We run assembly machines and repair them ourselves. We need a wide-opening parallel air gripper: two fingers that part and meet in a straight line, for light work of very different widths. Jaws of our own hold the work 40 mm from the gripper's mid-thickness plane. Both fingers must move equally, so that the work stays centred.

The gripper normally bolts to our plates by one narrow side: four M6 threads on 73 x 23 mm, and two 4 mm dowels, 45 mm apart and 4 mm proud. Some stations bolt it down flat instead, through two M6 holes 101 mm apart. Each finger's outer face takes a jaw on four M5 threads, 55 x 23 mm apart. Air comes through M5 ports and 4 mm tube from a valve on the machine. The stop circuit vents that air, and the work may then drop. The controller needs a "closed" signal.

Our fitters must be able to change the seals at a bench with hand tools. This is a middle-priced product: it should be sound, without luxury.

| Target or limit | Value |
|---|---|
| Yearly volume | 500 |
| Travel | 40 mm per finger, 80 mm in total |
| Grip at 0.5 MPa, at the jaw | 74 N per finger |
| Payload, held by friction | 0.38 kg |
| Speed and duty | 150 mm/s, 40 cycles a minute |
| Sideways load on a jaw, static | 125 N |
| Side play at the jaw | 0.4 mm either way |
| Centring error | 0.2 mm either way |
| Length over everything | 250 mm closed, 290 mm open |
| Width x thickness, side-mounted, with fittings | 80 x 62 mm |
| Mass | 1.5 kg |
| Air | dry, filtered, 0.1 to 0.6 MPa |
| Temperature | -10 to 60 °C |
| Signal | 24 V DC, 40 mA at most |

---

**What the jaws ask for**

Friction has to hold 0.38 kg, about 3.7 N. With a grip of 74 N I have a factor of 20 for slippery work and quick moves. The harder load is sideways: 125 N at 40 mm is 5 N m that tries to roll a finger over. The grip itself tilts the finger the other way, with up to 113 N x 40 mm = 4.5 N m at 0.6 MPa.

I start with the bore. A 16 mm bore with a 10 mm rod has 123 mm² and gives 61 N at 0.5 MPa before any friction, which is too little. A 20 mm bore has 236 mm² and gives 118 N. If friction takes a fifth, 94 N remains.

**Two shafts or four**

Two guide shafts to each finger would stop the roll directly. But two more 10 mm shafts, each in a 12 mm bush with 3 mm of wall, add about 30 mm to a 67 mm body. That breaks the 80 mm width. Running each shaft through a bush in the other finger fails on length. The two move 80 mm apart, so a shaft that never leaves that bush makes the closed gripper about 340 mm long.

So each finger gets one 10 mm shaft, which is piston rod and guide at once. It runs in two bushes in the body, 113 mm apart between centres. Its free end passes the other finger through an 11.5 mm hole without touching, and leaves that hole on opening.

**Keeping the fingers in step**

A pinion between two racks makes the fingers mirror each other. With module 1 and 18 teeth, the pitch lines lie 18 mm apart. Each rack's line is 8 mm from its rod, so the shafts are 34 mm apart.

I could put one double-acting piston beside each rack, but the rack would need a room of its own and a sealed bulkhead. That adds 40 mm or more and takes the closed length past 250 mm. Instead each rack sits between two pistons, and air works only on their outer faces. The racks and pinion run in grease without pressure, and no piston seal crosses the pinion pocket. The moving stack is 65 mm long. With 40 mm of travel, two 2 mm bumpers, two 3 mm noses and two 10 mm cover seats, the body comes to 135 mm.

**Stopping the roll**

The unpressurised room also takes the guide. A bronze key in the body runs in a 4 mm keyway in each rack. The roll moment acts about 7.9 mm from the shaft's axis, so the key sees 5000 / 7.9 = 630 N. On 27 mm² of flank that is 23 MPa. Bending at the tongue's root governs: 630 N x 3.6 mm gives about 97 MPa, and hard-drawn phosphor bronze yields at over twice that. The rack ends stand 5.8 mm from the middle at both stops, so the 9 mm key stays fully engaged.

The key's push bends the rod. The worst section is the 8.5 mm gasket groove beside the head piston, with the finger closed: 297 N x 65 mm - 631 N x 8.5 mm = 13.9 N m, or about 230 MPa. Even annealed, 420 stainless yields only at about 345 MPa, so it carries that static load. An 8 mm rod with a groove as deep would see over 500 MPa. The near bush takes most when the finger is open: 315 N from the key and 188 N from the jaw, about 7 MPa on 10 x 7 mm, where such linings bear some 140 MPa at rest.

**Rod to finger**

A lock nut at 10 N m clamps the finger with about 10 / (0.2 x 0.008) = 6.2 kN, less what its nylon ring's drag takes. On the rod's narrow shoulder alone that would press the aluminium at over 300 MPa. A hardened 13.8 mm washer spreads it to about 65 MPa. Flats on the stud clock the finger. The 17 mm finger hides the nut, so that a jaw lies flat on it. The stud's end is drawn flush, so its length needs a minus tolerance.

The free end needs spanner flats, and these must never reach the rod seal. With 23 mm beyond the closed finger, they stop 1.1 mm short of the dust lip at full opening.

**Pinion load**

If one finger is blocked at 0.6 MPa, the other shaft's 141 N goes through the teeth: 141 / (8 x 1 x 0.31) = 57 MPa at the root. The axle takes both racks, 282 N, as a cantilever. Its 7.5 mm neck sees under 50 MPa.

**Air inside the block**

The two closing chambers lie diagonally opposite, and so do the opening ones. I join each pair by a 6 mm duct in a corner of the body, a 3.8 mm cross drilling and a 3.5 mm stub. At 150 mm/s one chamber takes 35 cm³/s, which is 3.7 m/s in the stub. Pressed steel balls shut the drillings. Ports and ways open into a 21 mm throat at each end of the bore, where the piston seals pass their edges untouched on assembly.

**Making 500 a year**

No piece earns a die or mould at this volume. The body is 6061 flat bar, sawn, milled and drilled on all six faces, then hard anodised to give the seals a hard bore. An extruded profile would still need every bore and cross way. The ports and cross drillings go in before the bores, while the metal beside them is still solid. The fingers are milled from the same alloy. Rods, racks, pistons, axle, flat washers, rod covers and pinion cover are turned, and the thin seal covers are laser-cut. The pinion is hobbed, case-hardened and ground.

The widths that set side play (key, keyway, stud and finger hole) have both flanks finished in one set-up, to ±0.015 mm a flank.

I buy the bushes, seals, bumpers, magnets, clips, circlips, pins and nuts, two meter-out flow controls and the switch. The switch lies flush in a T-slot in the back and senses a magnet on a piston. Its lead leaves in line and crosses no moving joint.

**Putting it together and taking it apart**

1. Press balls, keys, axle and dowels into the body, and screw in the port plugs.
2. Build each rod aside with its head piston and rack. Slide it in rack first, and add the tail piston from the other end.
3. Fit the four rod covers, each with its bush and seals, under circlips.
4. With both rods closed, drop in the pinion, then the wave washer, cover and circlip.
5. Fit the switch, fingers and flow controls.

For new seals the fitter needs circlip pliers, a socket for the sunk nut, spanners and a small pick. Keys and pinion cover have puller threads. A worn bush needs a press, or a new cover with its bush in place.

**Check against the brief**

- Volume: met; nothing needs its own mould or die.
- Travel: met, 40 mm a finger between bumpers.
- Grip: 118 N in theory, so 37% may be lost before 74 N is missed. To be tested, and the payload with it.
- Speed and duty: two strokes take 0.53 s of a 1.5 s cycle. To be tested with the flow controls set.
- Sideways load: rod, key and bushes carry it, closed and open. The nut's clamp has little margin against 5 N m: at a friction of 0.15 the rod's shoulder holds at most about 4 N m, and the nut must hold the rest. If it slips, the 0.04 mm at the stud's flats lets the jaw move by 0.3 mm, which with the side play breaks the 0.4 mm. The flats must fit closer before release. To be tested.
- Side play: about 0.14 mm either way as drawn, and 0.3 mm with every flank at its limit. To be gauged, since the bought bushes add their own spread. Above about 0.03 mm of it the limit is missed, and they must be bought with a boring allowance and bored to size in their covers.
- Centring: tooth and axle clearances give about 0.06 mm either way. Tooth errors come on top, so to be tested.
- Length: met, 226 mm closed over the shaft ends and 260 mm open.
- Width and thickness: met, 71 mm over the dowels and 56 mm over the flow controls.
- Mass: about 1.3 kg by estimate; met.
- Air and temperature: NBR seals suit the range. At 0.1 MPa a finger has only 24 N in theory, so starting pressure is to be tested, also cold.
- Signal: a 24 V, 40 mA switch reports the fingers fully closed. For a grip on wider work it must be moved, so the buyer has to say which "closed" means.
- Interfaces: met. To bolt the gripper down flat, the flow controls change places with plugs in the near narrow side, and it is then 93 mm wide. The switch's lead leaves through the back, so the plate needs a groove for it there.
- Seal change with hand tools: to be tried on the bench, since each tail piston's clip sits 15 mm down its bore.
- Cost: not costed; a middle price stays open until parts and machining are quoted.

I accept some weak spots. Nothing holds the grip when air is vented. On the first stroke after that, the chambers are empty and the flow controls do not brake, so a piston can squeeze its bumper by 0.5 mm down to the cover's metal boss. The fingers can also catch a hand that is fetching dropped work, and that I don't accept. So I release the gripper only for stations whose stop circuit keeps the air off until a closed guard holds hands away from the jaws, and its manual, still to be written, must say so. To slow the first stroke, the station also needs a soft-start valve ahead of the gripper's valve; restarts take a little longer. Both belong to the machine, not to the gripper. The buyer still has to say which stations have them, and the stroke must be tried with the valve before release. Only a press fit holds each key; if the sideways test shifts one, it needs a screw. The wall between a switch groove and the circlip groove is 1.0 mm. The gear room is vented and unsealed, so this gripper is for clean places, and the buyer must confirm that the stations are.

design.py (build123d, millimetres) builds the pieces and their assembly, and ends with product, the parts list, where each made piece names the folder of its shop programs. Its other words: bodies: what moves as one, the first standing still; joins: how the copies of a body hold; joints: a tree, each at 0 in the pose drawn; flexible: thin and springy; stops: copies that meet at the end of a range; couples: gears, screws, belts and cables; cables: drawn only; order: each copy with the way it comes from, and how far; show: about six seconds of the product at work; stands: false if it is held, hung or bolted down; mounted: what a wall, door or bench holds; in_place: wound, tied or threaded where it sits; yearly: how many are made in a year; spec: the ratings, loads, sizes and flows of such a product; drives: what moves each axis; tools: tool points with their payload; tolerances: datums, sizes and fits that matter, by piece. Part 1 of 2:

FILE: design.py
"""Wide-opening parallel air gripper: 20 mm bore, two shafts, 80 mm stroke.

Each shaft carries one finger and one rack, with a piston at each end of the rack. A pinion between the racks keeps the fingers in step.
Air acts only on the pistons' outer faces: on the head pistons to close, on the tail pistons to open. Racks, pinion and keys run in grease between them, unpressurised.
Each shaft stays in two bushes of the body over the whole stroke, and a flat key in its rack keeps shaft and finger from turning."""
import math

from build123d import *


# Main sizes. A name that ends in _X is a distance from the body's middle, with the fingers closed.
BODY_L, BODY_W, BODY_T = 135, 67, 34
FINGER_T, FINGER_GAP = 17, 5.5
SET_BACK = 0.5  # of the fingers from the body's faces, so that they run clear of what it is bolted to
FINGER_W, FINGER_H = BODY_W - 2 * SET_BACK, BODY_T - 2 * SET_BACK
ROD_D, ROD_Y, ROD_OUT = 10, 17, 23  # shaft, its offset from the centre line, its free end beyond the finger
BORE = 20
STROKE = 40  # of each finger
EDGE, FINE_EDGE = 0.3, 0.2  # broken edges, and those of the holes in the broad face
LEAD = 0.5  # lead-in of bores and threads
PLAY = 0.03  # running and slip fits; it comes off the shaft
ROD_PLAY, KEY_PLAY = 0.015, 0.04  # of the ground shaft in its bushes and of the key in its keyway: they set the jaws' side play
FLANK_BAND = 0.015  # plus or minus, on each flank of key, keyway, stud and stud hole; both flanks of a width are finished in one set-up
PRESS = 0.03  # interference of pins in the body
KEY_PRESS, KEY_FIT = 0.04, "js8"  # interference and band of a guide key's head, all round; its milled seat is gauged to plus or minus 0.02
END_X = BODY_L / 2
FINGER_X = END_X + FINGER_GAP
TAP_DRILL = {3: 2.5, 4: 3.3, 5: 4.2, 6: 5.1}
PITCH = {2.5: 0.45, 3: 0.5, 4: 0.7, 5: 0.8, 6: 1, 8: 1.25}

# Broad face. Its holes take M6 screws from the machine, or pass ISO 4762 M5 screws through their 5.1 mm core.
MOUNT_X, MOUNT_M = 50.5, 6
MOUNT_BORE_D, MOUNT_BORE_DEPTH = 11, 5.5
MOUNT_THREAD_L, MOUNT_CLEAR_D = 12, 6.6
LOCATE_X, LOCATE_D, LOCATE_DEPTH = 41, 3.5, 3

# Far narrow face, the second mounting face
SIDE_X, SIDE_Z, SIDE_M, SIDE_THREAD_L, SIDE_DRILL_L = 36.5, 11.5, 6, 7, 9.5
DOWEL_X, DOWEL_D, DOWEL_L, DOWEL_OUT, DOWEL_DEPTH = 22.5, 4, 8, 4, 4.5

# Head piston; the tail piston is the same, turned round behind the rack
PISTON_X, PISTON_L, PISTON_D = 7.5, 5, 19.7  # inner face, length, outside; the rod's bushes keep it off the bore
PISTON_RELIEF = 0.9  # chamfer round the inner face: it clears the pinion's teeth even with the other piston down on its cover's boss
HUB_D, HUB_L = 11.8, 1.6
HUB_X = PISTON_X - HUB_L
PISTON_FLOAT = 0.1  # between rack and wire clip, so that the rack's pin holes always line up
SEAL_LAND, SEAL_GROOVE_W, SEAL_GROOVE_D = 1.2, 2.5, 14
PISTON_SEAL_OD, PISTON_SEAL_W = 20.8, 2.24  # free
MAGNET_OD, MAGNET_ID, MAGNET_T = 16, 12, 1.5
CLIP_X, CLIP_WIRE, CLIP_GAP = 11.9, 0.8, 2  # DIN 7993 A10
CLIP_GROOVE_R, CLIP_GROOVE_D = 0.5, 9.2
CLIP_ROOM = 0.3  # between clip and countersink, so that the tail clip passes the edge of its groove with the piston in place
CLIP_CONE_X = CLIP_X - CLIP_WIRE / math.sqrt(2) - CLIP_ROOM  # where the piston's countersink begins
GASKET_X, GASKET_ID, GASKET_CORD, GASKET_GROOVE_W = 8.5, 8.5, 1, 1.3
STOP_X = PISTON_X + PISTON_L + STROKE  # the bumpers' faces
TAIL_GASKET_X, TAIL_CLIP_X = -STROKE - GASKET_X, -STROKE - CLIP_X

# Rack and pinion
MODULE, TEETH, PRESSURE_ANGLE, BACKLASH = 1, 18, 20, 0.08
PITCH_R = MODULE * TEETH / 2
TOOTH_PITCH = math.pi * MODULE
RACK_D, RACK_LINE = 19.5, ROD_Y - PITCH_R  # outside; pitch line from the rod's axis
RACK_HEAD_X = HUB_X - PISTON_FLOAT
RACK_TAIL_X = -STROKE - RACK_HEAD_X
RACK_GAPS = range(-14, 3)  # tooth gaps, counted from the pinion's middle
PIN_XS, PIN_D, PIN_L = (-10, -34), 3, 14  # ISO 8752 spring pins, drawn as driven in; 3.4 across when free
PIN_END, PUNCH_D = 4.8, 2  # a pin stops on the keyway's floor, and is driven out through a hole in it
KEYWAY_W, KEYWAY_FLOOR = 4, 6
KEY_L, KEY_TIP = 9, 6.3  # the guide key's tongue: its length, clear of the magnets at both stops, and its tip from the rod's axis
KEY_HEAD_L, KEY_HEAD_W, KEY_HEAD_H, KEY_LEDGE = 15, 7, 5.5, 1
KEY_H = BODY_T / 2 - KEY_TIP
KEY_PULLER_M, KEY_PULLER_L, KEY_DRILL_L = 3, 3.5, 5
PINION_W, PINION_HUB_D, PINION_L = 8, 14, 9
AXLE_D, AXLE_PRESS_L, AXLE_JOURNAL_L = 8, 6, 14
COLLAR_D, COLLAR_T = 12, 1
RELIEF_W, RELIEF_DEPTH = 0.9, 0.25  # beside ground shoulders
POCKET_D, POCKET_TOP = 21, PINION_L / 2 + COLLAR_T
AXLE_HOLE_L = AXLE_PRESS_L + 1
WAVE_OD, WAVE_ID, WAVE_T, WAVE_H = 14, 8.2, 0.15, 0.6  # as fitted; 1.1 high when free

# Covers: all five sit in a 22 mm seat behind a DIN 472 circlip
SEAT_D, SEAL_LEAD, ORING_ANGLE = 22, 0.4, 20  # the O-rings' lead-ins follow ISO 3601-2
COVER_D = SEAT_D - PLAY
RING_T, RING_GROOVE_D, RING_SLOT, RING_EDGE = 1, 23, 1.1, 1.5
RING_DEPTH = RING_EDGE + RING_SLOT
ORING_ID, ORING_CORD, ORING_GROOVE_W, ORING_LAND = 19.5, 1.5, 2, 1.5
SEAT_DEPTH = 10
SHOULDER_X = END_X - SEAT_DEPTH
THROAT_D, THROAT_DEPTH = 21, 14.8  # ports and windows open here, where the piston seal passes them untouched
SEAL_COVER_OD, SEAL_COVER_ID, SEAL_COVER_T = 21.7, 12.4, 0.8
COVER_L = SEAT_DEPTH - RING_DEPTH - SEAL_COVER_T
BUMPER_T, BUMPER_SLOTS, BUMPER_SLOT_W, BUMPER_SLOT_DEPTH = 2, 4, 1.5, 0.5
NOSE_D, NOSE_L = 18, SHOULDER_X - STOP_X - BUMPER_T  # the air flows round the nose
BOSS_D, BOSS_L, BEAD_D, BEAD_L = 14, 1.5, 15, 0.6  # the bumper snaps over the bead
BUSH_OD, ROD_BUSH_L, ROD_CLEAR_D = 12, 7, 10.6
BUSH_PRESS = 0.04  # wrapped bushes are sold this much over their H7 seat
ROD_SEAL_OD, ROD_SEAL_L, DUST_LIP_L = 14, 3, 1.3
PINION_COVER_PLAY = 0.12  # the guide keys, pressed in on either side, narrow its seat
PINION_COVER_D, PINION_COVER_T = SEAT_D - PINION_COVER_PLAY, 5
PINION_SEAT_DEPTH = RING_DEPTH + PINION_COVER_T
PINION_COVER_L = BODY_T / 2 - RING_DEPTH - PINION_L / 2 - WAVE_H
PINION_COVER_HOLE_L, COVER_PULLER_M = 6, 4

# Air passages, all drilled. Closing air runs above the bores and opening air below them, each between two diagonally opposite throats:
# from the far throat by a window, a stub and a cross drilling to the duct in the near corner, and by a window to the near throat
DUCT_Y, DUCT_Z, DUCT_D = 27.5, 12, 6
WAY_Z, STUB_Y, STUB_D, CROSS_X, CROSS_D = 13.4, 9.5, 3.5, 35, 3.8
STUB_L, CROSS_L = END_X - CROSS_X + CROSS_D, BODY_W / 2 + STUB_Y
WINDOW_D, WINDOW_W, WINDOW_OFFSET = 12, 2.5, 8.4  # undercuts in the throats
BALL_D, PLUG_D, PLUG_DEPTH = 4, 3.95, 3.5  # balls pressed into reamed seats
DUCT_BALL_D, DUCT_PLUG_D, DUCT_PLUG_DEPTH, BALL_SINK = 6.35, 6.3, 5, 0.2

# M5 x 0.8 air ports, closing and opening, in the back face and again in the near narrow face.
# To bolt the gripper down on its back, the flow controls and the flush plugs change places
PORT_X, PORT_Y, PORT_M, PORT_THREAD_L = 55, 24.5, 5, 5.2
BACK_PORT_L, SIDE_PORT_L, PORT_PLUG_L = 11, 7.5, 4

# T-slots for cylinder switches, open at the left end. The near one reports the closed half of the stroke, the far one the open half
GROOVE_Y, GROOVE_END_X, GROOVE_W, GROOVE_SLOT, GROOVE_DEPTH, GROOVE_LIP = 15, -16, 6.5, 5.2, 4.5, 1.3

# Finger and rod ends
JAW_Y, JAW_Z, JAW_M = 27.5, 11.5, 5
FLATS, FLAT_L = 7, 5
TIP_L, TIP_ANGLE = 2, 30
PASS_D = 11.5  # the other finger's rod passes here without touching
STUD_M, PILOT_L, UNDERCUT_W, UNDERCUT_D = 8, 6.5, 2, 6.4
DRIVE_FLATS, DRIVE_PLAY, DRIVE_START = 6, 0.04, 1  # flats on the stud clock the finger
DRIVE_CORNER_R, DRIVE_CORNER_Y, DRIVE_LEAD = 1.25, 2.7, 0.2  # the hole's corners are relieved for the flats' edges
WASHER_OD, WASHER_ID, WASHER_T = 13.8, 8.2, 1.5
RECESS_D, FINGER_WEB, NUT_BORE_D = 14, 4.5, 20
CONICAL_OD, CONICAL_ID, CONICAL_T = 17, 8.4, 1.4
NUT_AF, NUT_HEX_H, NUT_H = 13, 6.8, 9.2  # ISO 7040, tightened to 10 N m, which pulls the conical washer flat
NUT_SEAT = WASHER_T + FINGER_WEB
TAIL_X, STUD_END_X = FINGER_X + FINGER_T + ROD_OUT, FINGER_X + FINGER_T

# Flow controls and switch, on the back face
FLOW_H, FLOW_D, FLOW_HEX, FLOW_HEX_H, FLOW_THREAD_L = 22, 9.5, 8, 4.5, 3.5
FLOW_STEM_D, FLOW_AXIS_H, FLOW_BORE, FLOW_ARM_D, FLOW_REACH, TUBE_D = 6, 9, 2.5, 8.4, 18, 4
SWITCH_L, SWITCH_W, SWITCH_RIB, SWITCH_H = 24, 6.2, 5, 4.2  # flush with the face; its screw jacks it against the groove's lips
SWITCH_X = round(-STROKE - PISTON_X + MAGNET_T / 2)
SWITCH_SCREW_AT, SWITCH_SCREW_M, SWITCH_SCREW_L = 7.5, 2.5, 4
AXIS_Z = FLOW_H + BODY_T / 2

# Lead, and what it carries
LEAD_D = 3.4
SLEEVE_OD, SLEEVE_ID, SLEEVE_L = 6.6, 5.8, 30
SLEEVE_AT, SLEEVE_WAY = (14, 56.5, 17), (19, -11.5, -3)
TIE_W, TIE_T, TIE_HEAD, TIE_TAIL = 3.6, 1.2, (6.4, 6.2, 4.6), 1.5
TIE_AT, TIE_WAY = (5.5, 61.5, 18), (19, -7, -2)
PLUG_HEAD, PLUG_TAIL = (9.5, 11.5, 6), (14, 8, 5)
PLUG_AT, PLUG_TURN = (74.5, 54, PLUG_HEAD[2] / 2), -35

ON_BASE = (Align.CENTER, Align.CENTER, Align.MIN)


def point_of(d, angle=118):
    """The length of a drill's point."""
    return d / 2 / math.tan(math.radians(angle / 2))


def slope(rise, angle=30):
    """The length of a lead-in of that rise."""
    return rise / math.tan(math.radians(angle))


def hole(*steps, mouth=0):
    """A stepped hole down from z = 0. Each step is (diameter, depth, angle of the drill's point); 180 is flat."""
    r = steps[0][0] / 2
    outline = [(0, 0), (r + mouth, 0)] + [(r, -mouth)] * bool(mouth)
    for (d, depth, angle), (inner, *_) in zip(steps, [*steps[1:], (0,)]):
        outline += [(d / 2, -depth), (inner / 2, -depth - point_of(d - inner, angle))]
    return Solid.revolve(Face(Wire.make_polygon([(r, 0, z) for r, z in outline])), 360, Axis.Z)


def circles(part, d, z):
    """The round edges of that diameter at that height of a turned piece."""
    return [e for e in part.edges().filter_by(GeomType.CIRCLE) if abs(2 * e.radius - d) < 1e-3 and abs(e.arc_center.Z - z) < 1e-3]


def windows(end):
    """The middles (y, z) of the undercuts at one end of the body: in the near throat toward a duct, in the far one toward a stub."""
    ways = ((Vector(-ROD_Y, 0), Vector(-DUCT_Y, end * DUCT_Z)), (Vector(ROD_Y, 0), Vector(STUB_Y, -end * WAY_Z)))
    return [tuple(bore + (way - bore).normalized() * WINDOW_OFFSET)[:2] for bore, way in ways]


def port(depth):
    return hole((PORT_M, PORT_THREAD_L, 180), (TAP_DRILL[PORT_M], depth, 118), mouth=EDGE)


def seat(depth, inner, reach, bore=0):
    """A cover's seat down from z = 0, with its circlip groove and lead-in, the room behind it, and the lead-in to a bore beyond.

    The cover of a bore has an O-ring, which swells again in the circlip groove: a second lead-in takes it out of there.
    """
    r, groove = SEAT_D / 2, RING_GROOVE_D / 2
    lead = slope(SEAL_LEAD, ORING_ANGLE) if bore else slope(SEAL_LEAD)
    outline = [(0, 0), (r + SEAL_LEAD, 0), (r, -lead), (r, -RING_EDGE), (groove, -RING_EDGE), (groove, -RING_DEPTH)]
    outline += [(r + SEAL_LEAD, -RING_DEPTH), (r, -RING_DEPTH - lead)] if bore else [(r, -RING_DEPTH)]
    outline += [(r, -depth), (inner / 2, -depth), (inner / 2, -reach)]
    if bore:
        outline += [(bore / 2, -reach - slope((inner - bore) / 2))]
    outline += [(0, outline[-1][1])]
    return Solid.revolve(Face(Wire.make_polygon([(r, 0, z) for r, z in outline])), 360, Axis.Z)


def on(normal, *spots):
    """Places on a face that looks along normal."""
    return Locations(*[Plane(spot, z_dir=normal).location for spot in spots])


def make_body():
    top, back, far = BODY_T / 2, -BODY_T / 2, BODY_W / 2
    with BuildPart() as body:
        Box(BODY_L, BODY_W, BODY_T)
        chamfer(body.edges(), EDGE)
        with on((1, 0, 0), (0, -ROD_Y, 0), (0, ROD_Y, 0)):  # cylinder bores
            Hole(BORE / 2, BODY_L)
        with on((1, 0, 0), (0, -DUCT_Y, -DUCT_Z), (0, -DUCT_Y, DUCT_Z)):  # ducts
            Hole(DUCT_D / 2, BODY_L)
        for end in (-1, 1):  # rod cover seats, air ways and ports
            with on((end, 0, 0), (end * END_X, -ROD_Y, 0), (end * END_X, ROD_Y, 0)):
                add(seat(SEAT_DEPTH, THROAT_D, THROAT_DEPTH, BORE), mode=Mode.SUBTRACT)
            with on((end, 0, 0), (end * END_X, -DUCT_Y, -DUCT_Z), (end * END_X, -DUCT_Y, DUCT_Z)):
                add(hole((DUCT_PLUG_D, DUCT_PLUG_DEPTH, 180), mouth=EDGE), mode=Mode.SUBTRACT)
            with on((end, 0, 0), (end * END_X, STUB_Y, -end * WAY_Z)):
                add(hole((PLUG_D, PLUG_DEPTH, 140), (STUB_D, STUB_L, 118), mouth=EDGE), mode=Mode.SUBTRACT)
            with on((0, -1, 0), (end * CROSS_X, -far, -end * WAY_Z)):
                add(hole((PLUG_D, PLUG_DEPTH, 180), (CROSS_D, CROSS_L, 140), mouth=EDGE), mode=Mode.SUBTRACT)
            with on((end, 0, 0), *[(end * PORT_X, y, z) for y, z in windows(end)]):
                Cylinder(WINDOW_D / 2, WINDOW_W, mode=Mode.SUBTRACT)
            with on((0, 0, -1), (end * PORT_X, PORT_Y, back)):
                add(port(BACK_PORT_L), mode=Mode.SUBTRACT)
            with on((0, -1, 0), (end * PORT_X, -far, 0)):
                add(port(SIDE_PORT_L), mode=Mode.SUBTRACT)

        # broad face: counterbored mounting threads and locating holes
        with Locations((-MOUNT_X, 0, top), (MOUNT_X, 0, top)):
            add(hole((MOUNT_BORE_D, MOUNT_BORE_DEPTH, 180), mouth=FINE_EDGE), mode=Mode.SUBTRACT)
            with Locations((0, 0, -MOUNT_BORE_DEPTH)):
                add(hole((MOUNT_M, BODY_T, 180), mouth=LEAD), mode=Mode.SUBTRACT)
        with Locations((-LOCATE_X, 0, top), (LOCATE_X, 0, top)):
            add(hole((LOCATE_D, LOCATE_DEPTH, 118), mouth=FINE_EDGE), mode=Mode.SUBTRACT)

        # back face: pinion pocket, relief of the mounting threads, seats of the guide keys, switch grooves
        with on((0, 0, -1), (0, 0, back)):
            add(seat(PINION_SEAT_DEPTH, POCKET_D, POCKET_TOP - back), mode=Mode.SUBTRACT)
        with on((0, 0, -1), (0, 0, POCKET_TOP)):
            add(hole((AXLE_D, AXLE_HOLE_L, 180), mouth=EDGE), mode=Mode.SUBTRACT)
        with on((0, 0, -1), (-MOUNT_X, 0, back), (MOUNT_X, 0, back)):
            add(hole((MOUNT_CLEAR_D, BODY_T - MOUNT_BORE_DEPTH - MOUNT_THREAD_L, 180), mouth=EDGE), mode=Mode.SUBTRACT)
        for inset, depth in ((KEY_LEDGE, KEY_H), (0, KEY_HEAD_H)):
            with BuildSketch(Plane.XY.offset(back)):
                with GridLocations(0, 2 * ROD_Y, 1, 2):
                    SlotOverall(KEY_HEAD_L - 2 * inset, KEY_HEAD_W - 2 * inset)
            extrude(amount=depth, mode=Mode.SUBTRACT)
        mouths = body.faces().sort_by(Axis.Z)[0].inner_wires().filter_by(lambda wire: len(wire.edges()) == 4)
        chamfer(mouths.edges(), EDGE)
        for width, start, depth, taper in ((GROOVE_SLOT, 0, GROOVE_DEPTH, 0), (GROOVE_W, GROOVE_LIP, GROOVE_DEPTH, 0), (GROOVE_SLOT + 2 * EDGE, 0, EDGE, 45)):
            with BuildSketch(Plane.XY.offset(back + start)):  # slot, undercut, and the broken edge of the lips
                with Locations(*[((GROOVE_END_X - END_X) / 2, side * GROOVE_Y) for side in (-1, 1)]):
                    SlotCenterToCenter(GROOVE_END_X + END_X, width)
            extrude(amount=depth - start, taper=taper, mode=Mode.SUBTRACT)
        with BuildSketch(Plane.YZ.offset(-END_X)):  # the grooves' mouths, where the switch slides in
            with Locations(*[(side * GROOVE_Y, back + (GROOVE_LIP + GROOVE_DEPTH) / 2) for side in (-1, 1)]):
                Rectangle(GROOVE_W + 2 * EDGE, GROOVE_DEPTH - GROOVE_LIP + 2 * EDGE)
        extrude(amount=EDGE, taper=45, mode=Mode.SUBTRACT)

        # far narrow face: mounting threads and dowel holes
        with on((0, 1, 0), *[(i * SIDE_X, far, k * SIDE_Z) for i in (-1, 1) for k in (-1, 1)]):
            add(hole((SIDE_M, SIDE_THREAD_L, 180), (TAP_DRILL[SIDE_M], SIDE_DRILL_L, 140), mouth=EDGE), mode=Mode.SUBTRACT)
        with on((0, 1, 0), (-DOWEL_X, far, 0), (DOWEL_X, far, 0)):
            add(hole((DOWEL_D - PRESS, DOWEL_DEPTH, 140), mouth=EDGE), mode=Mode.SUBTRACT)
    return body.part


def make_finger():
    """The inner face lies at x = 0. Its own rod is keyed and clamped at -y, and the other finger's rod passes freely at +y."""
    jaw_threads = [(i * JAW_Y, k * JAW_Z) for i in (-1, 1) for k in (-1, 1)]
    with BuildPart() as finger:
        Box(FINGER_T, FINGER_W, FINGER_H, align=(Align.MIN, Align.CENTER, Align.CENTER))
        chamfer(finger.edges(), EDGE)
        with on((-1, 0, 0), (0, -ROD_Y, 0)):  # washer recess
            add(hole((RECESS_D, WASHER_T, 180), mouth=EDGE), mode=Mode.SUBTRACT)
        with on((1, 0, 0), (FINGER_T, -ROD_Y, 0)):  # room for the nut and a socket
            add(hole((NUT_BORE_D, FINGER_T - NUT_SEAT, 180), mouth=EDGE), mode=Mode.SUBTRACT)
        with BuildSketch(Plane((0, -ROD_Y, 0), x_dir=(0, 1, 0), z_dir=(1, 0, 0))):  # double-D hole for the stud
            Circle(STUD_M / 2)
            Rectangle(2 * STUD_M, DRIVE_FLATS, mode=Mode.INTERSECT)
            with GridLocations(0, DRIVE_FLATS - 2 * DRIVE_CORNER_R, 1, 2):
                SlotCenterToCenter(2 * DRIVE_CORNER_Y, 2 * DRIVE_CORNER_R)
        extrude(amount=FINGER_T, mode=Mode.SUBTRACT)
        chamfer(finger.faces().filter_by(Axis.X).group_by(Axis.X)[1][0].inner_wires().edges(), DRIVE_LEAD)
        for x, way in ((0, -1), (FINGER_T, 1)):
            with on((way, 0, 0), (x, ROD_Y, 0)):
                add(hole((PASS_D, FINGER_T / 2, 180), mouth=LEAD), mode=Mode.SUBTRACT)
            with on((way, 0, 0), *[(x, y, z) for y, z in jaw_threads]):
                add(hole((JAW_M, FINGER_T / 2, 180), mouth=EDGE / 2), mode=Mode.SUBTRACT)
    return finger.part


def make_guide_key():
    """z = 0 is the outer face. The head is pressed into the body's back, and the tongue runs in the rack's keyway."""
    with BuildPart() as key:
        with BuildSketch():
            SlotOverall(KEY_HEAD_L + KEY_PRESS, KEY_HEAD_W + KEY_PRESS)
        extrude(amount=KEY_HEAD_H)
        chamfer(key.edges().group_by(Axis.Z)[-1], EDGE)
        with BuildSketch(Plane.XY.offset(KEY_HEAD_H)) as tongue:
            Rectangle(KEY_L, KEYWAY_W - KEY_PLAY)
            chamfer(tongue.vertices(), EDGE)
        extrude(amount=KEY_H - KEY_HEAD_H)
        with on((0, 0, -1), (0, 0, 0)):  # puller thread
            add(hole((KEY_PULLER_M, KEY_PULLER_L, 180), (TAP_DRILL[KEY_PULLER_M], KEY_DRILL_L, 118), mouth=EDGE / 2), mode=Mode.SUBTRACT)
    return key.part


# The pieces on a shaft lie along z; z = 0 is the body's middle, +z points to their finger, +x to the pinion and -y to the guide key.
def make_rod():
    """Induction hardened from the free end to the shoulder, which bears the nut's preload. The stud stays soft."""
    r, stud = (ROD_D - ROD_PLAY) / 2, STUD_M / 2
    pilot, thread = FINGER_X + PILOT_L, FINGER_X + PILOT_L + UNDERCUT_W
    tip_r = r - TIP_L * math.tan(math.radians(TIP_ANGLE))
    root = UNDERCUT_D / 2
    with BuildPart() as rod:
        with BuildSketch(Plane.XZ):
            Polygon((0, -TAIL_X), (tip_r, -TAIL_X), (r, TIP_L - TAIL_X), (r, FINGER_X - slope(EDGE)), (r - EDGE, FINGER_X),
                    (stud - PLAY / 2, FINGER_X), (stud - PLAY / 2, pilot), (root, pilot), (root, thread), (stud, thread),
                    (stud, STUD_END_X - stud + root), (root, STUD_END_X), (0, STUD_END_X), align=None)
            with Locations((GASKET_ID / 2, GASKET_X), (GASKET_ID / 2, TAIL_GASKET_X)):  # grooves for gaskets and wire clips
                Rectangle(r, GASKET_GROOVE_W, align=(Align.MIN, Align.CENTER), mode=Mode.SUBTRACT)
            with Locations(*[(CLIP_GROOVE_D / 2 + CLIP_GROOVE_R, x) for x in (CLIP_X, TAIL_CLIP_X)]):
                Circle(CLIP_GROOVE_R, mode=Mode.SUBTRACT)
        revolve(axis=Axis.Z)
        with BuildSketch(Plane.YZ):  # spanner flats, which run out at 45 degrees
            Polygon((FLATS / 2, -TAIL_X), (ROD_D, -TAIL_X), (ROD_D, FLAT_L - TAIL_X + ROD_D - FLATS / 2), (FLATS / 2, FLAT_L - TAIL_X), align=None)
            mirror(about=Plane.YZ)
        extrude(amount=ROD_D, both=True, mode=Mode.SUBTRACT)
        with Locations(*[(0, side * (DRIVE_FLATS - DRIVE_PLAY + ROD_D) / 2, FINGER_X + DRIVE_START) for side in (-1, 1)]):  # the stud's flats
            Box(ROD_D, ROD_D, FINGER_T, align=ON_BASE, mode=Mode.SUBTRACT)
        with on((0, 1, 0), *[(0, 0, x) for x in PIN_XS]):
            Hole(PIN_D / 2, ROD_D)
    return rod.part


def make_rack():
    flank = math.tan(math.radians(PRESSURE_ANGLE))
    top, root = RACK_LINE + MODULE, RACK_LINE - 1.25 * MODULE
    wide, narrow = TOOTH_PITCH / 4 + MODULE * flank, TOOTH_PITCH / 4 - 1.25 * MODULE * flank
    with BuildPart() as rack:
        with Locations((0, 0, RACK_TAIL_X)):
            Cylinder(RACK_D / 2, RACK_HEAD_X - RACK_TAIL_X, align=ON_BASE)
        Hole(ROD_D / 2, BODY_L)
        chamfer(rack.edges().filter_by(GeomType.CIRCLE), EDGE)
        with BuildSketch(Plane.XZ):  # the flat of the tooth tips, and the gaps
            with Locations((top, 0)):
                Rectangle(RACK_D, BODY_L, align=(Align.MIN, Align.CENTER))
            with Locations(*[(0, k * TOOTH_PITCH) for k in RACK_GAPS]):
                Polygon((top, -wide), (top, wide), (root, narrow), (root, -narrow), align=None)
        extrude(amount=RACK_D, both=True, mode=Mode.SUBTRACT)
        with BuildSketch(Plane.XZ.offset(KEYWAY_FLOOR)):  # keyway, with a lead-in at the tail, where it meets the guide key
            Rectangle(KEYWAY_W, BODY_L)
            with Locations((0, RACK_TAIL_X)):
                Polygon((-KEYWAY_W / 2 - EDGE, 0), (KEYWAY_W / 2 + EDGE, 0), (KEYWAY_W / 2, slope(EDGE)), (-KEYWAY_W / 2, slope(EDGE)), align=None)
        extrude(amount=RACK_D, mode=Mode.SUBTRACT)
        with on((0, 1, 0), *[(0, 0, x) for x in PIN_XS]):
            Cylinder(PIN_D / 2, RACK_D, align=ON_BASE, mode=Mode.SUBTRACT)
            Hole(PUNCH_D / 2, RACK_D)
    return rack.part


def make_piston():
    """Air and bumper press it against the rack. The countersink bears on the wire clip, which only takes it along when the air is off."""
    face, groove = PISTON_X + PISTON_L, PISTON_X + SEAL_LAND
    with BuildPart() as piston:
        with BuildSketch(Plane.XZ):
            Polygon((ROD_D / 2, HUB_X), (HUB_D / 2, HUB_X), (HUB_D / 2, PISTON_X), (PISTON_D / 2, PISTON_X), (PISTON_D / 2, face),
                    (ROD_D / 2 + face - CLIP_CONE_X, face), (ROD_D / 2, CLIP_CONE_X), align=None)
            with Locations((SEAL_GROOVE_D / 2, groove)):
                Rectangle(BORE, SEAL_GROOVE_W, align=Align.MIN, mode=Mode.SUBTRACT)
        revolve(axis=Axis.Z)
        chamfer(circles(piston, PISTON_D, PISTON_X), PISTON_RELIEF)
        chamfer(circles(piston, PISTON_D, face) + circles(piston, ROD_D, HUB_X), EDGE)
    return piston.part


def make_rod_cover():
    """z = 0 is the face that bears on the body's shoulder; +z points out of the body."""
    inner = -NOSE_L - BOSS_L
    with BuildPart() as cover:
        with BuildSketch(Plane.XZ):
            Polygon((BUSH_OD / 2, inner), (BEAD_D / 2, inner), (BEAD_D / 2, inner + BEAD_L), (BOSS_D / 2, inner + BEAD_L), (BOSS_D / 2, -NOSE_L),
                    (NOSE_D / 2, -NOSE_L), (NOSE_D / 2, 0), (COVER_D / 2, 0), (COVER_D / 2, COVER_L),
                    (ROD_SEAL_OD / 2, COVER_L), (ROD_SEAL_OD / 2, COVER_L - ROD_SEAL_L), (ROD_CLEAR_D / 2, COVER_L - ROD_SEAL_L),
                    (ROD_CLEAR_D / 2, inner + ROD_BUSH_L), (BUSH_OD / 2, inner + ROD_BUSH_L), align=None)
            with Locations((ORING_ID / 2, ORING_LAND)):
                Rectangle(COVER_D, ORING_GROOVE_W, align=Align.MIN, mode=Mode.SUBTRACT)
        revolve(axis=Axis.Z)
        for d, z in ((BUSH_OD, inner), (BEAD_D, inner), (NOSE_D, -NOSE_L), (COVER_D, 0), (COVER_D, COVER_L), (ROD_SEAL_OD, COVER_L)):
            chamfer(circles(cover, d, z), EDGE)
    return cover.part


def make_ring(outside, inside, thick):
    with BuildPart() as ring:
        with BuildSketch():
            Circle(outside / 2)
            Circle(inside / 2, mode=Mode.SUBTRACT)
        extrude(amount=thick)
    return ring.part


def make_seal_cover():
    return make_ring(SEAL_COVER_OD, SEAL_COVER_ID, SEAL_COVER_T)


def make_flat_washer():
    return make_ring(WASHER_OD, WASHER_ID, WASHER_T)


def flank_points():
    """One flank of the pinion's tooth, from the base circle to the tip, as (radius, half angle)."""
    angle = math.radians(PRESSURE_ANGLE)
    base, tip = PITCH_R * math.cos(angle), PITCH_R + MODULE
    half = (TOOTH_PITCH / 2 - BACKLASH) / (2 * PITCH_R) + math.tan(angle) - angle
    rolls = [math.sqrt((tip / base) ** 2 - 1) * k / 6 for k in range(7)]
    return [(base * math.hypot(1, t), half - t + math.atan(t)) for t in rolls]


def make_pinion():
    root, flank = PITCH_R - 1.25 * MODULE, flank_points()
    upper = [(r * math.cos(a), r * math.sin(a)) for r, a in flank]
    lower = [(x, -y) for x, y in upper]
    foot = 0.9 * root * math.cos(flank[0][1]), 0.9 * root * math.sin(flank[0][1])
    with BuildSketch() as tooth:
        with BuildLine():
            Spline(*lower)
            ThreePointArc(lower[-1], (PITCH_R + MODULE, 0), upper[-1])
            Spline(*upper)
            Polyline(upper[0], foot, (foot[0], -foot[1]), lower[0])
        make_face()
    with BuildPart() as pinion:
        with BuildSketch():
            Circle(root)
            with PolarLocations(0, TEETH):
                add(tooth.sketch)
        extrude(amount=PINION_W / 2, both=True)
        Cylinder(PINION_HUB_D / 2, PINION_L)
        Hole(AXLE_D / 2, PINION_L)
        chamfer(circles(pinion, AXLE_D, PINION_L / 2) + circles(pinion, AXLE_D, -PINION_L / 2), EDGE)
    return pinion.part


def make_pinion_axle():
    """z = 0 is the collar's face that the pinion runs against; the end at +z is pressed into the body."""
    journal, press, neck = AXLE_D - PLAY, AXLE_D + PRESS, AXLE_D / 2 - RELIEF_DEPTH
    top = COLLAR_T + AXLE_PRESS_L
    with BuildPart() as axle:
        with BuildSketch(Plane.XZ):
            Polygon((0, -AXLE_JOURNAL_L), (journal / 2, -AXLE_JOURNAL_L), (journal / 2, 0), (COLLAR_D / 2, 0), (COLLAR_D / 2, COLLAR_T), (press / 2, COLLAR_T), (press / 2, top), (0, top), align=None)
            with Locations((neck, -RELIEF_W), (neck, COLLAR_T)):
                Rectangle(COLLAR_D, RELIEF_W, align=Align.MIN, mode=Mode.SUBTRACT)
        revolve(axis=Axis.Z)
        chamfer(circles(axle, journal, -AXLE_JOURNAL_L) + circles(axle, press, top), LEAD)
    return axle.part


def make_pinion_cover():
    """z = 0 is the outer face. The boss steadies the axle's end and carries the wave washer. It has no seal, so that the gear room stays vented."""
    with BuildPart() as cover:
        with BuildSketch(Plane.XZ):
            Polygon((0, 0), (PINION_COVER_D / 2, 0), (PINION_COVER_D / 2, PINION_COVER_T), (PINION_HUB_D / 2, PINION_COVER_T), (PINION_HUB_D / 2, PINION_COVER_L), (0, PINION_COVER_L), align=None)
        revolve(axis=Axis.Z)
        chamfer(circles(cover, PINION_COVER_D, 0) + circles(cover, PINION_COVER_D, PINION_COVER_T), EDGE)
        with Locations((0, 0, PINION_COVER_L)):
            add(hole((AXLE_D, PINION_COVER_HOLE_L, 180), mouth=EDGE), mode=Mode.SUBTRACT)
        with on((0, 0, -1), (0, 0, 0)):  # a screw in this thread jacks the cover off the axle
            add(hole((COVER_PULLER_M, PINION_COVER_L, 180), mouth=EDGE), mode=Mode.SUBTRACT)
    return cover.part


# Bought parts
def make_bush():
    with BuildPart() as bush:
        Cylinder((BUSH_OD + BUSH_PRESS) / 2, ROD_BUSH_L, align=ON_BASE)
        Hole(ROD_D / 2, 2 * ROD_BUSH_L)
        chamfer(bush.edges().filter_by(GeomType.CIRCLE), 0.2)
    return bush.part


def make_o_ring(bore, cord):
    with BuildPart() as ring:
        Torus((bore + cord) / 2, cord / 2)
    return ring.part


def make_piston_seal():
    with BuildPart() as seal:
        with BuildSketch(Plane.XZ):
            with Locations(((PISTON_SEAL_OD + SEAL_GROOVE_D) / 4, 0)):
                Ellipse((PISTON_SEAL_OD - SEAL_GROOVE_D) / 4, PISTON_SEAL_W / 2)
        revolve(axis=Axis.Z)
    return seal.part


def make_rod_seal():
    """A U-cup that opens toward the air at z = 0, with a dust lip that reaches through the seal cover. The lips are drawn free."""
    r, out, h = ROD_D / 2, ROD_SEAL_OD / 2, ROD_SEAL_L
    with BuildPart() as seal:
        with BuildSketch(Plane.XZ):
            Polygon((r + 0.4, 0.1), (r + 1, 1.5), (out - 0.4, 0.1), (out + 0.15, 0.5), (out - 0.1, 1.8), (out - 0.1, h), (r + 0.9, h),
                    (r + 0.3, h + DUST_LIP_L), (r - 0.1, h + DUST_LIP_L), (r + 0.25, h - 0.3), (r + 0.1, 1.8), (r - 0.2, 0.5), align=None)
        revolve(axis=Axis.Z)
    return seal.part


def make_bumper():
    """Its lip sits behind the cover's bead. Slots in the face at z = 0 let the air reach the piston."""
    with BuildPart() as bumper:
        Cylinder(NOSE_D / 2, BUMPER_T, align=ON_BASE)
        Hole(BOSS_D / 2 - 0.1, NOSE_D)
        Cylinder(BEAD_D / 2 + 0.1, BUMPER_T - BOSS_L + BEAD_L, align=ON_BASE, mode=Mode.SUBTRACT)
        with PolarLocations(BOSS_D / 2, BUMPER_SLOTS, start_angle=45):
            Box(BOSS_D / 2, BUMPER_SLOT_W, BUMPER_SLOT_DEPTH, align=ON_BASE, mode=Mode.SUBTRACT)
    return bumper.part


def make_circlip():
    lug, width, eye, gap = 4.2, 2.5, 2, 5.1  # DIN 472 22 x 1
    outer = RING_GROOVE_D / 2
    reach, across = outer - lug + eye, gap / 2 + eye
    turn = math.asin(across / reach)
    with BuildPart() as ring:
        with BuildSketch() as flat:
            Circle(outer + width)
            with Locations((0, -0.2 * width)):
                Circle(outer - 0.8 * width, mode=Mode.SUBTRACT)
            with Locations(Location((0, 0, 0), (0, 0, math.degrees(turn)))):
                with Locations((-gap / 4, -outer)):
                    Rectangle(2 * eye + gap / 2, 2 * lug)
            mirror(about=Plane.YZ)
            Circle(outer, mode=Mode.INTERSECT)
            Rectangle(gap, 2 * outer, align=(Align.CENTER, Align.MAX), mode=Mode.SUBTRACT)
            fillet(flat.vertices(), 0.2 * width)
            with Locations(*[(side * across, -reach * math.cos(turn)) for side in (-1, 1)]):
                Circle(eye / 2, mode=Mode.SUBTRACT)
        extrude(amount=RING_T)
    return ring.part


def make_wave_washer():
    wave, turns = (WAVE_H - WAVE_T) / 2, [math.radians(10 * i) for i in range(36)]
    rims = [Edge.make_spline([(d / 2 * math.cos(a), d / 2 * math.sin(a), wave + wave * math.cos(3 * a)) for a in turns], periodic=True) for d in (WAVE_ID, WAVE_OD)]
    with BuildPart() as washer:
        extrude(Face.make_surface_from_curves(*rims), amount=WAVE_T, dir=(0, 0, 1))
    return washer.part


def make_wire_clip():
    gap = math.degrees(2 * math.asin(CLIP_GAP / ROD_D))
    with BuildPart() as ring:
        Torus(ROD_D / 2, CLIP_WIRE / 2, major_angle=360 - gap, rotation=(0, 0, gap / 2))
    return ring.part


def make_spring_pin():
    wall, slot = 0.6, 0.36
    with BuildPart() as pin:
        with Locations((0, 0, -PIN_L / 2)):
            Cylinder(PIN_D / 2, PIN_L)
            chamfer(pin.edges().filter_by(GeomType.CIRCLE), wall, wall / 2)
            Cylinder(PIN_D / 2 - wall, PIN_L, mode=Mode.SUBTRACT)
        with Locations((0, -PIN_D / 2, -PIN_L / 2)):
            Box(slot, PIN_D, PIN_L, mode=Mode.SUBTRACT)
    return pin.part


def make_dowel_pin():
    with BuildPart() as pin:
        Cylinder(DOWEL_D / 2, DOWEL_L, align=ON_BASE)
        chamfer(pin.edges().filter_by(GeomType.CIRCLE), 0.4)
    return pin.part


def make_ball(d):
    with BuildPart() as ball:
        Sphere(d / 2)
    return ball.part


def make_lock_nut():
    with BuildPart() as nut:
        with BuildSketch():
            RegularPolygon(NUT_AF / 2, 6, major_radius=False)
        extrude(amount=NUT_HEX_H)
        with BuildSketch(Plane.XZ):  # chamfered corners
            Polygon((0, 0), (NUT_AF / 2, 0), (NUT_AF / 2 + 1.4, 0.8), (NUT_AF / 2 + 1.4, NUT_HEX_H - 0.8), (NUT_AF / 2, NUT_HEX_H), (0, NUT_HEX_H), align=None)
        revolve(axis=Axis.Z, mode=Mode.INTERSECT)
        Cylinder(NUT_AF / 2 - 0.4, NUT_H, align=ON_BASE)
        fillet(nut.edges().sort_by(Axis.Z)[-1], 0.9)
        Hole(STUD_M / 2, 2 * NUT_H)
    return nut.part


def make_flow_stud():
    """z = 0 seats on the body, and the thread points to -z."""
    with BuildPart() as stud:
        with BuildSketch():
            RegularPolygon(FLOW_HEX / 2, 6, major_radius=False)
        extrude(amount=FLOW_HEX_H)
        Cylinder(FLOW_STEM_D / 2, 2 * FLOW_AXIS_H - FLOW_HEX_H, align=ON_BASE)
        with Locations((0, 0, -FLOW_THREAD_L)):
            Cylinder(PORT_M / 2, FLOW_THREAD_L, align=ON_BASE)
            Cylinder(FLOW_BORE / 2, FLOW_THREAD_L + FLOW_AXIS_H + FLOW_BORE, align=ON_BASE, mode=Mode.SUBTRACT)
        with on((1, 0, 0), (0, 0, FLOW_AXIS_H)):
            Cylinder(FLOW_BORE / 2 - 0.1, FLOW_STEM_D, align=ON_BASE, mode=Mode.SUBTRACT)
    return stud.part


def make_flow_elbow():
    """The swivelling elbow with its tube socket, release collar and push-lock knob."""
    knob = 2 * FLOW_AXIS_H - FLOW_HEX_H
    with BuildPart() as elbow:
        with BuildSketch(Plane.XZ):
            Polygon((FLOW_STEM_D / 2, FLOW_HEX_H), (FLOW_D / 2, FLOW_HEX_H), (FLOW_D / 2, knob + 1), (FLOW_D / 2 - 1, knob + 1), (FLOW_D / 2 - 1, knob + 2),
                    (FLOW_D / 2, knob + 2), (FLOW_D / 2, FLOW_H - 0.8), (FLOW_D / 2 - 0.8, FLOW_H), (0, FLOW_H), (0, knob), (FLOW_STEM_D / 2, knob), align=None)
        revolve(axis=Axis.Z)
        with Locations((0, 0, knob + 4)):
            with PolarLocations(FLOW_D / 2 + 0.5, 6):
                Cylinder(1.2, FLOW_H, align=ON_BASE, mode=Mode.SUBTRACT)
        with BuildSketch(Plane.XY.offset(FLOW_AXIS_H)):
            r = FLOW_ARM_D / 2
            Polygon((FLOW_STEM_D / 2, 0), (FLOW_REACH, 0), (FLOW_REACH, r), (FLOW_REACH - 1, r), (FLOW_REACH - 1, r - 1.4), (FLOW_REACH - 2.5, r - 1.4),
                    (FLOW_REACH - 2.5, r), (FLOW_D / 2 + 1.5, r), (FLOW_D / 2, r - 1), (FLOW_STEM_D / 2, r - 1), align=None)
        revolve(axis=Axis((0, 0, FLOW_AXIS_H), (1, 0, 0)))
        with on((1, 0, 0), (FLOW_REACH, 0, FLOW_AXIS_H)):
            add(hole((TUBE_D, FLOW_REACH - FLOW_STEM_D, 180), (FLOW_BORE, FLOW_REACH, 180)), mode=Mode.SUBTRACT)
    return elbow.part


def make_switch():
    """z = 0 lies in the body's back face. The lead leaves in line, toward +x."""
    with BuildPart() as switch:
        Box(SWITCH_L, SWITCH_RIB, GROOVE_LIP, align=ON_BASE)
        with Locations((0, 0, GROOVE_LIP)):
            Box(SWITCH_L, SWITCH_W, SWITCH_H - GROOVE_LIP, align=ON_BASE)
        Cylinder(1, EDGE, mode=Mode.SUBTRACT)  # lamp window
        with Locations((SWITCH_SCREW_AT, 0, 0)):
            Hole(SWITCH_SCREW_M / 2, SWITCH_L)
    return switch.part


def make_set_screw(m, length):
    with BuildPart() as screw:
        Cylinder(m / 2, length, align=(Align.CENTER, Align.CENTER, Align.MAX))
        chamfer(screw.edges().sort_by(Axis.Z)[0], 0.12 * m)
        with BuildSketch():
            RegularPolygon(m / 4, 6, major_radius=False)
        extrude(amount=-0.4 * length, mode=Mode.SUBTRACT)
    return screw.part


def make_connector():
    """The mouth lies at x = 0, and the lead enters at +x."""
    length, width, height = PLUG_HEAD
    from_mouth = (Align.MIN, Align.CENTER, Align.CENTER)
    with BuildPart() as plug:
        Box(*PLUG_HEAD, align=from_mouth)
        with Locations((length, 0, 0)):
            Box(*PLUG_TAIL, align=from_mouth)
        fillet(plug.edges().filter_by(Axis.X), 0.6)
        Box(length - 1, width - 2.5, height - 3, align=from_mouth, mode=Mode.SUBTRACT)
        with Locations((0, 0, 1.5 - height / 2)):
            Box(length - 1, 2.5, 1.2, align=from_mouth, mode=Mode.SUBTRACT)  # keyway
        with Locations((length / 3, 0, height / 2)):
            Box(2.5, 3, height, mode=Mode.SUBTRACT)  # window for the mate's latch
        with on((-1, 0, 0), (length - 1, -2, 0), (length - 1, 2, 0)):
            Cylinder(0.6, length - 3, align=ON_BASE)  # contacts
    return plug.part


def make_cable_tie():
    """Drawn round the lead, which runs along y; the tail leaves the head toward -z."""
    r, (long, wide, high) = LEAD_D / 2, TIE_HEAD
    with BuildPart() as tie:
        with Locations((-r - TIE_T / 2, 0, -r - high / 2)):
            Box(long, wide, high)
            fillet(tie.edges().filter_by(Axis.Z), long / 5)
            fillet(tie.faces().sort_by(Axis.Z)[0].edges(), TIE_T / 3)
            Box(TIE_T * 2, TIE_W + 0.6, high, mode=Mode.SUBTRACT)
            with Locations((0, 0, -TIE_TAIL / 2)):
                Box(TIE_T, TIE_W, high + TIE_TAIL)
        with BuildSketch(Plane.XZ):
            Circle(r + TIE_T)
            Rectangle(r + TIE_T, r + TIE_T, align=Align.MAX)
            Circle(r, mode=Mode.SUBTRACT)
            Rectangle(r, r, align=Align.MAX, mode=Mode.SUBTRACT)
        extrude(amount=TIE_W / 2, both=True)
    return tie.part

# Places
MIDDLE = Location((0, 0, AXIS_Z))
HALVES = [MIDDLE, MIDDLE * Rot(0, 0, 180)]  # the right finger's half of the gripper, and the left one's
SHAFTS = [half * Plane((0, -ROD_Y, 0), x_dir=(0, 1, 0), z_dir=(1, 0, 0)).location for half in HALVES]
MOUTHS = [shaft * turn for shaft in SHAFTS for turn in (Rot(0, 0, 0), Rot(0, 180, 0))]  # of each bore: the head end, then the tail end
PISTONS = [shaft * turn for shaft in SHAFTS for turn in (Rot(0, 0, 0), Pos(0, 0, -STROKE) * Rot(0, 180, 0))]
MOUTH_WAYS = [[1, 0, 0], [-1, 0, 0], [-1, 0, 0], [1, 0, 0]]
BACK_Z, BALL_IN, DUCT_BALL_IN = -BODY_T / 2, BALL_SINK + BALL_D / 2, BALL_SINK + DUCT_BALL_D / 2
BALLS = [*[((end * (END_X - BALL_IN), STUB_Y, -end * WAY_Z), [end, 0, 0]) for end in (-1, 1)],
         *[((end * CROSS_X, BALL_IN - BODY_W / 2, -end * WAY_Z), [0, -1, 0]) for end in (-1, 1)]]
DUCT_BALLS = [((end * (END_X - DUCT_BALL_IN), -DUCT_Y, level * DUCT_Z), [end, 0, 0]) for end in (-1, 1) for level in (-1, 1)]
PORTS = [MIDDLE * Plane((end * PORT_X, PORT_Y, BACK_Z), x_dir=(-end, 0, 0), z_dir=(0, 0, -1)).location for end in (-1, 1)]  # close, open
PINION_COVER = MIDDLE * Pos(0, 0, BACK_Z + RING_DEPTH)
SWITCH = MIDDLE * Pos(SWITCH_X, -GROOVE_Y, BACK_Z)
CONNECTOR = Location(PLUG_AT, (0, 0, PLUG_TURN))
TIE_UP = Vector(TIE_WAY).cross(Vector(0, 0, 1))

if __name__ == "__main__":
    finger, rod, rack, piston = make_finger(), make_rod(), make_rack(), make_piston()
    rod_cover, seal_cover, flat_washer, guide_key = make_rod_cover(), make_seal_cover(), make_flat_washer(), make_guide_key()
    rod_bush, rod_seal, bumper = make_bush(), make_rod_seal(), make_bumper()
    cover_ring, gasket, piston_seal = make_o_ring(ORING_ID, ORING_CORD), make_o_ring(GASKET_ID, GASKET_CORD), make_piston_seal()
    circlip, wire_clip, spring_pin, dowel_pin = make_circlip(), make_wire_clip(), make_spring_pin(), make_dowel_pin()
    ball, duct_ball, port_plug = make_ball(BALL_D), make_ball(DUCT_BALL_D), make_set_screw(PORT_M, PORT_PLUG_L)
    magnet, conical_washer, lock_nut = make_ring(MAGNET_OD, MAGNET_ID, MAGNET_T), make_ring(CONICAL_OD, CONICAL_ID, CONICAL_T), make_lock_nut()
    flow_stud, flow_elbow = make_flow_stud(), make_flow_elbow()
    assembly = Compound(children=[
        MIDDLE * make_body(),  # Body-1
        *[MIDDLE * Pos(spot) * ball for spot, _ in BALLS],  # Ball plug
        *[MIDDLE * Pos(spot) * duct_ball for spot, _ in DUCT_BALLS],  # Duct plug
        *[MIDDLE * Pos(end * PORT_X, -BODY_W / 2, 0) * Rot(90, 0, 0) * port_plug for end in (-1, 1)],  # Port plug
        *[MIDDLE * Pos(end * DOWEL_X, BODY_W / 2 + DOWEL_OUT, 0) * Rot(90, 0, 0) * dowel_pin for end in (-1, 1)],  # Dowel pin
        *[half * Pos(0, -ROD_Y, BACK_Z) * guide_key for half in HALVES],  # Guide key
        *[mouth * Pos(0, 0, SHOULDER_X) * rod_cover for mouth in MOUTHS],  # Rod cover
        *[mouth * Pos(0, 0, SHOULDER_X - NOSE_L - BOSS_L) * rod_bush for mouth in MOUTHS],  # Rod bush
        *[mouth * Pos(0, 0, STOP_X) * bumper for mouth in MOUTHS],  # Bumper
        *[mouth * Pos(0, 0, SHOULDER_X + ORING_LAND + ORING_GROOVE_W / 2) * cover_ring for mouth in MOUTHS],  # Cover O-ring
        *[mouth * Pos(0, 0, SHOULDER_X + COVER_L - ROD_SEAL_L) * rod_seal for mouth in MOUTHS],  # Rod seal
        *[mouth * Pos(0, 0, SHOULDER_X + COVER_L) * seal_cover for mouth in MOUTHS],  # Seal cover
        *[mouth * Pos(0, 0, END_X - RING_DEPTH) * circlip for mouth in MOUTHS],  # Circlip
        *[shaft * rod for shaft in SHAFTS],  # Piston rod
        *[place * Pos(0, 0, CLIP_X) * wire_clip for place in PISTONS],  # Wire clip
        *[place * Pos(0, 0, GASKET_X) * gasket for place in PISTONS],  # Piston gasket
        *[place * piston for place in PISTONS],  # Piston
        *[place * Pos(0, 0, PISTON_X + SEAL_LAND + SEAL_GROOVE_W / 2) * piston_seal for place in PISTONS],  # Piston seal
        *[place * Pos(0, 0, PISTON_X - MAGNET_T) * magnet for place in PISTONS],  # Magnet
        *[shaft * rack for shaft in SHAFTS],  # Rack
        *[shaft * Pos(0, PIN_L - PIN_END, x) * Rot(-90, 0, 0) * spring_pin for shaft in SHAFTS for x in PIN_XS],  # Spring pin
        *[shaft * Pos(0, 0, FINGER_X) * flat_washer for shaft in SHAFTS],  # Flat washer
        *[half * Pos(FINGER_X, 0, 0) * finger for half in HALVES],  # Finger
        *[shaft * Pos(0, 0, FINGER_X + NUT_SEAT) * conical_washer for shaft in SHAFTS],  # Conical washer
        *[shaft * Pos(0, 0, FINGER_X + NUT_SEAT + CONICAL_T) * lock_nut for shaft in SHAFTS],  # Lock nut
        MIDDLE * Pos(0, 0, PINION_L / 2) * make_pinion_axle(),  # Pinion axle-1
        MIDDLE * Rot(0, 0, 90) * make_pinion(),  # Pinion-1
        PINION_COVER * Pos(0, 0, PINION_COVER_L) * make_wave_washer(),  # Wave washer-1
        PINION_COVER * make_pinion_cover(),  # Pinion cover-1
        PINION_COVER * Pos(0, 0, -RING_T) * circlip,  # Circlip-5
        *[port * flow_stud for port in PORTS],  # Flow control stud
        *[port * flow_elbow for port in PORTS],  # Flow control elbow
        SWITCH * make_switch(),  # Switch-1
        SWITCH * Pos(SWITCH_SCREW_AT, 0, GROOVE_DEPTH - SWITCH_SCREW_L) * Rot(180, 0, 0) * make_set_screw(SWITCH_SCREW_M, SWITCH_SCREW_L),  # Switch screw-1
        Plane(TIE_AT, x_dir=Vector(TIE_WAY).cross(TIE_UP) * -1, z_dir=TIE_UP).location * make_cable_tie(),  # Cable tie-1
        Plane(SLEEVE_AT, z_dir=SLEEVE_WAY).location * make_ring(SLEEVE_OD, SLEEVE_ID, SLEEVE_L),  # Marker sleeve-1
        CONNECTOR * make_connector(),  # Connector-1
    ])


def put(*copies, way, travel):
    return {"put": list(copies), "from": list(way), "travel": travel}


def piston_steps(n, inward):
    return {"group": f"piston {n}", "steps": [{"put": [f"Piston-{n}"]}, put(f"Piston seal-{n}", way=inward, travel=10), put(f"Magnet-{n}", way=inward, travel=5)]}


def rod_steps(n, out):
    """A rod with head piston and rack is built aside and slid in, rack first. The tail piston follows from the other end, so that no seal crosses the gear room."""
    back, head, tail = [-v for v in out], 2 * n - 1, 2 * n
    steps = [{"put": [f"Piston rod-{n}"]}, put(f"Piston gasket-{head}", way=out, travel=85), put(f"Wire clip-{head}", way=out, travel=85),
             put(f"@piston {head}", way=back, travel=130), put(f"Rack-{n}", way=back, travel=125),
             put(f"Spring pin-{head}", f"Spring pin-{tail}", way=(0, 0, 1), travel=20), put(f"Piston gasket-{tail}", way=back, travel=70)]
    return [piston_steps(head, back), {"group": f"rod {n}", "steps": steps}, put(f"@rod {n}", way=out, travel=185),
            piston_steps(tail, out), put(f"@piston {tail}", way=back, travel=70), put(f"Wire clip-{tail}", way=back, travel=65)]


def cover_steps(n, out):
    """A rod cover with its bush and seals, slid over the rod, and locked by seal cover and circlip."""
    back = [-v for v in out]
    steps = [{"put": [f"Rod cover-{n}"]}, put(f"Rod bush-{n}", way=back, travel=10), put(f"Cover O-ring-{n}", way=back, travel=10),
             put(f"Bumper-{n}", way=back, travel=5), put(f"Rod seal-{n}", way=out, travel=5)]
    return [{"group": f"cover {n}", "steps": steps}, put(f"@cover {n}", way=out, travel=65), put(f"Seal cover-{n}", way=out, travel=55), put(f"Circlip-{n}", way=out, travel=55)]


def finger_steps(n, out):
    return [put(f"Flat washer-{n}", way=out, travel=20), put(f"Finger-{n}", way=out, travel=45), put(f"Conical washer-{n}", way=out, travel=15), put(f"Lock nut-{n}", way=out, travel=15)]


def moving(n):
    singles = ["Finger", "Piston rod", "Rack", "Flat washer", "Conical washer", "Lock nut"]
    pairs = ["Piston", "Piston seal", "Piston gasket", "Magnet", "Wire clip", "Spring pin"]
    return [f"{name}-{n}" for name in singles] + [f"{name}-{k}" for name in pairs for k in (2 * n - 1, 2 * n)]


def thread(d, start, end, male=False):
    return {"male": male, "d": d, "pitch": PITCH[d], "from": list(start), "to": list(end)}


def held(*faces, ends=()):
    """The two faces of a width that fits, and the round ends of a key's head, by a point on each."""
    return {"general": "ISO 2768-mK", "features": [{"at": list(at), "place": FLANK_BAND} for at in faces] + [{"at": list(at), "size": KEY_FIT} for at in ends]}


def spot(place, x=0, y=0, z=0):
    return [round(v, 3) for v in (place * Pos(x, y, z)).position]


def unit(way):
    return [round(v, 4) for v in Vector(way).normalized()]


RIGHT, LEFT, DOWN = [1, 0, 0], [-1, 0, 0], [0, 0, -1]
AREA = math.pi / 4 * (BORE ** 2 - ROD_D ** 2)
EFFICIENCY = 0.8  # after the friction of seals and bushes
GRIP_POINT = 40  # from the shafts to where the user's jaws hold the work
ROLL_MOMENT = 5000  # static rating of a finger about its shaft, N mm
THROAT_R = (NOSE_D + THROAT_D) / 4  # the middle of the air gap round a rod cover's nose
FLOW_CONTROL = "meter-out flow control elbow M5, 4 mm tube, 10 bar"
SLEEVE_END = list(Vector(SLEEVE_AT) + Vector(SLEEVE_WAY).normalized() * SLEEVE_L)
PLUG_WAY = [-math.cos(math.radians(PLUG_TURN)), -math.sin(math.radians(PLUG_TURN)), 0]
LEAD_PATH = [
    (spot(SWITCH, SWITCH_L / 2, 0, SWITCH_H / 2), RIGHT), ((-21, -GROOVE_Y, 19), (1, 0, -0.8)), ((20, -18, 4), (1, 0, -0.1)),
    ((70, -14, 2), (1, 0.3, 0)), ((110, 6, 2), (1, 0.5, 0)), ((138, 13.5, 2), RIGHT), ((162.5, 15, 2), (1, 0.35, 0)), ((176, 22.5, 3), (1, 0.95, 0.1)),
    ((184, 35, 5), (0.25, 1, 0.1)), ((183, 46.5, 6), (-0.3, 1, 0)), ((175, 60, 6), (-0.85, 1, 0)), ((157, 75, 6), (-1, 0.72, 0)), ((140, 86.5, 5), (-1, 0.63, 0)),
    ((88, 112, 3), (-1, 0.22, 0)), ((58, 113.5, 3), (-1, -0.1, 0)), ((33.5, 108, 3), (-1, -0.38, 0)), ((-1, 95, 2), (-1, -0.15, 0)), ((-17.5, 95.5, 2), (-1, 0.15, 0)),
    ((-47, 102, 6), (-1, 0, 0.35)), ((-63.5, 91, 18), (-0.15, -1, 0.55)), ((-53.5, 73, 23), (1, -0.6, 0)), ((-26.5, 66.5, 21), (1, -0.1, -0.07)),
    ((-11.5, 65, 20), (1, -0.13, -0.09)), (TIE_AT, TIE_WAY), (SLEEVE_AT, SLEEVE_WAY), (SLEEVE_END, SLEEVE_WAY),
    ((57, 33, 10), (1, -0.5, -0.14)), ((83, 16, 7), (1, -0.4, -0.1)), ((101, 21, 5.5), (0.5, 0.87, -0.1)), (spot(CONNECTOR, PLUG_HEAD[0] + PLUG_TAIL[0]), PLUG_WAY),
]

product = {
    "name": "Wide-opening parallel air gripper, 20 mm bore",
    "yearly": 500,
    "pieces": {
        "Body": {"folder": "body", "material": "aluminium 6061-T6", "finish": "anodised aluminium"},
        "Finger": {"folder": "finger", "material": "aluminium 6061-T6", "finish": "anodised aluminium"},
        "Piston rod": {"folder": "piston_rod", "material": "stainless steel 420", "finish": "polished stainless steel",
                       "threads": [thread(STUD_M, (0, 0, FINGER_X + PILOT_L + UNDERCUT_W), (0, 0, STUD_END_X), male=True)]},
        "Rack": {"folder": "rack", "material": "stainless steel 303", "finish": "stainless steel"},
        "Guide key": {"folder": "guide_key", "material": "phosphor bronze", "finish": "bronze"},
        "Piston": {"folder": "piston", "material": "brass C360", "finish": "brass"},
        "Pinion": {"folder": "pinion", "material": "case-hardening steel 16MnCr5", "finish": "steel"},
        "Pinion axle": {"folder": "pinion_axle", "material": "stainless steel 420", "finish": "stainless steel"},
        "Pinion cover": {"folder": "pinion_cover", "material": "free-cutting steel 11SMnPb30", "finish": "nickel"},
        "Rod cover": {"folder": "rod_cover", "material": "aluminium 6061-T6", "finish": "aluminium"},
        "Seal cover": {"folder": "seal_cover", "material": "steel DC01", "finish": "nickel"},
        "Flat washer": {"folder": "flat_washer", "material": "stainless steel 420", "finish": "stainless steel"},
        "Rod bush": {"bought": "wrapped composite bush 10 x 12 x 7, polyacetal lined", "material": "mild steel strip with polyacetal lining", "finish": "tin-plated steel", "grams": 1.7},
        "Bumper": {"bought": "urethane rubber cylinder bumper 18 x 14 x 2", "material": "urethane rubber", "finish": "#c9a23a rubber", "grams": 0.2},  # a seal maker's moulding
        "Piston seal": {"bought": "double-acting pneumatic piston seal 20 x 14 x 2.24, NBR", "material": "rubber NBR", "finish": "black rubber", "grams": 0.4},
        "Rod seal": {"bought": "pneumatic rod seal with dust lip 10 x 14 x 3, NBR", "material": "rubber NBR", "finish": "black rubber", "grams": 0.25},
        "Cover O-ring": {"bought": "ORING 19.5x1.5", "material": "rubber NBR"},
        "Piston gasket": {"bought": "ORING 8.5x1", "material": "rubber NBR"},
        "Magnet": {"bought": "ring magnet 16 x 12 x 1.5, magnetised along, neodymium", "material": "neodymium", "finish": "nickel", "grams": 1},
        "Wire clip": {"bought": "round wire snap ring DIN 7993 A10, on a shaft 10, wire 0.8", "material": "stainless spring steel 301", "finish": "stainless steel", "grams": 0.12, "flexible": True},
        "Spring pin": {"bought": "slotted spring pin ISO 8752 3 x 14, heavy duty, 6.32 kN", "material": "spring steel", "finish": "oiled spring steel", "grams": 0.46, "flexible": True},
        "Dowel pin": {"bought": "ISO2338 4x8"},
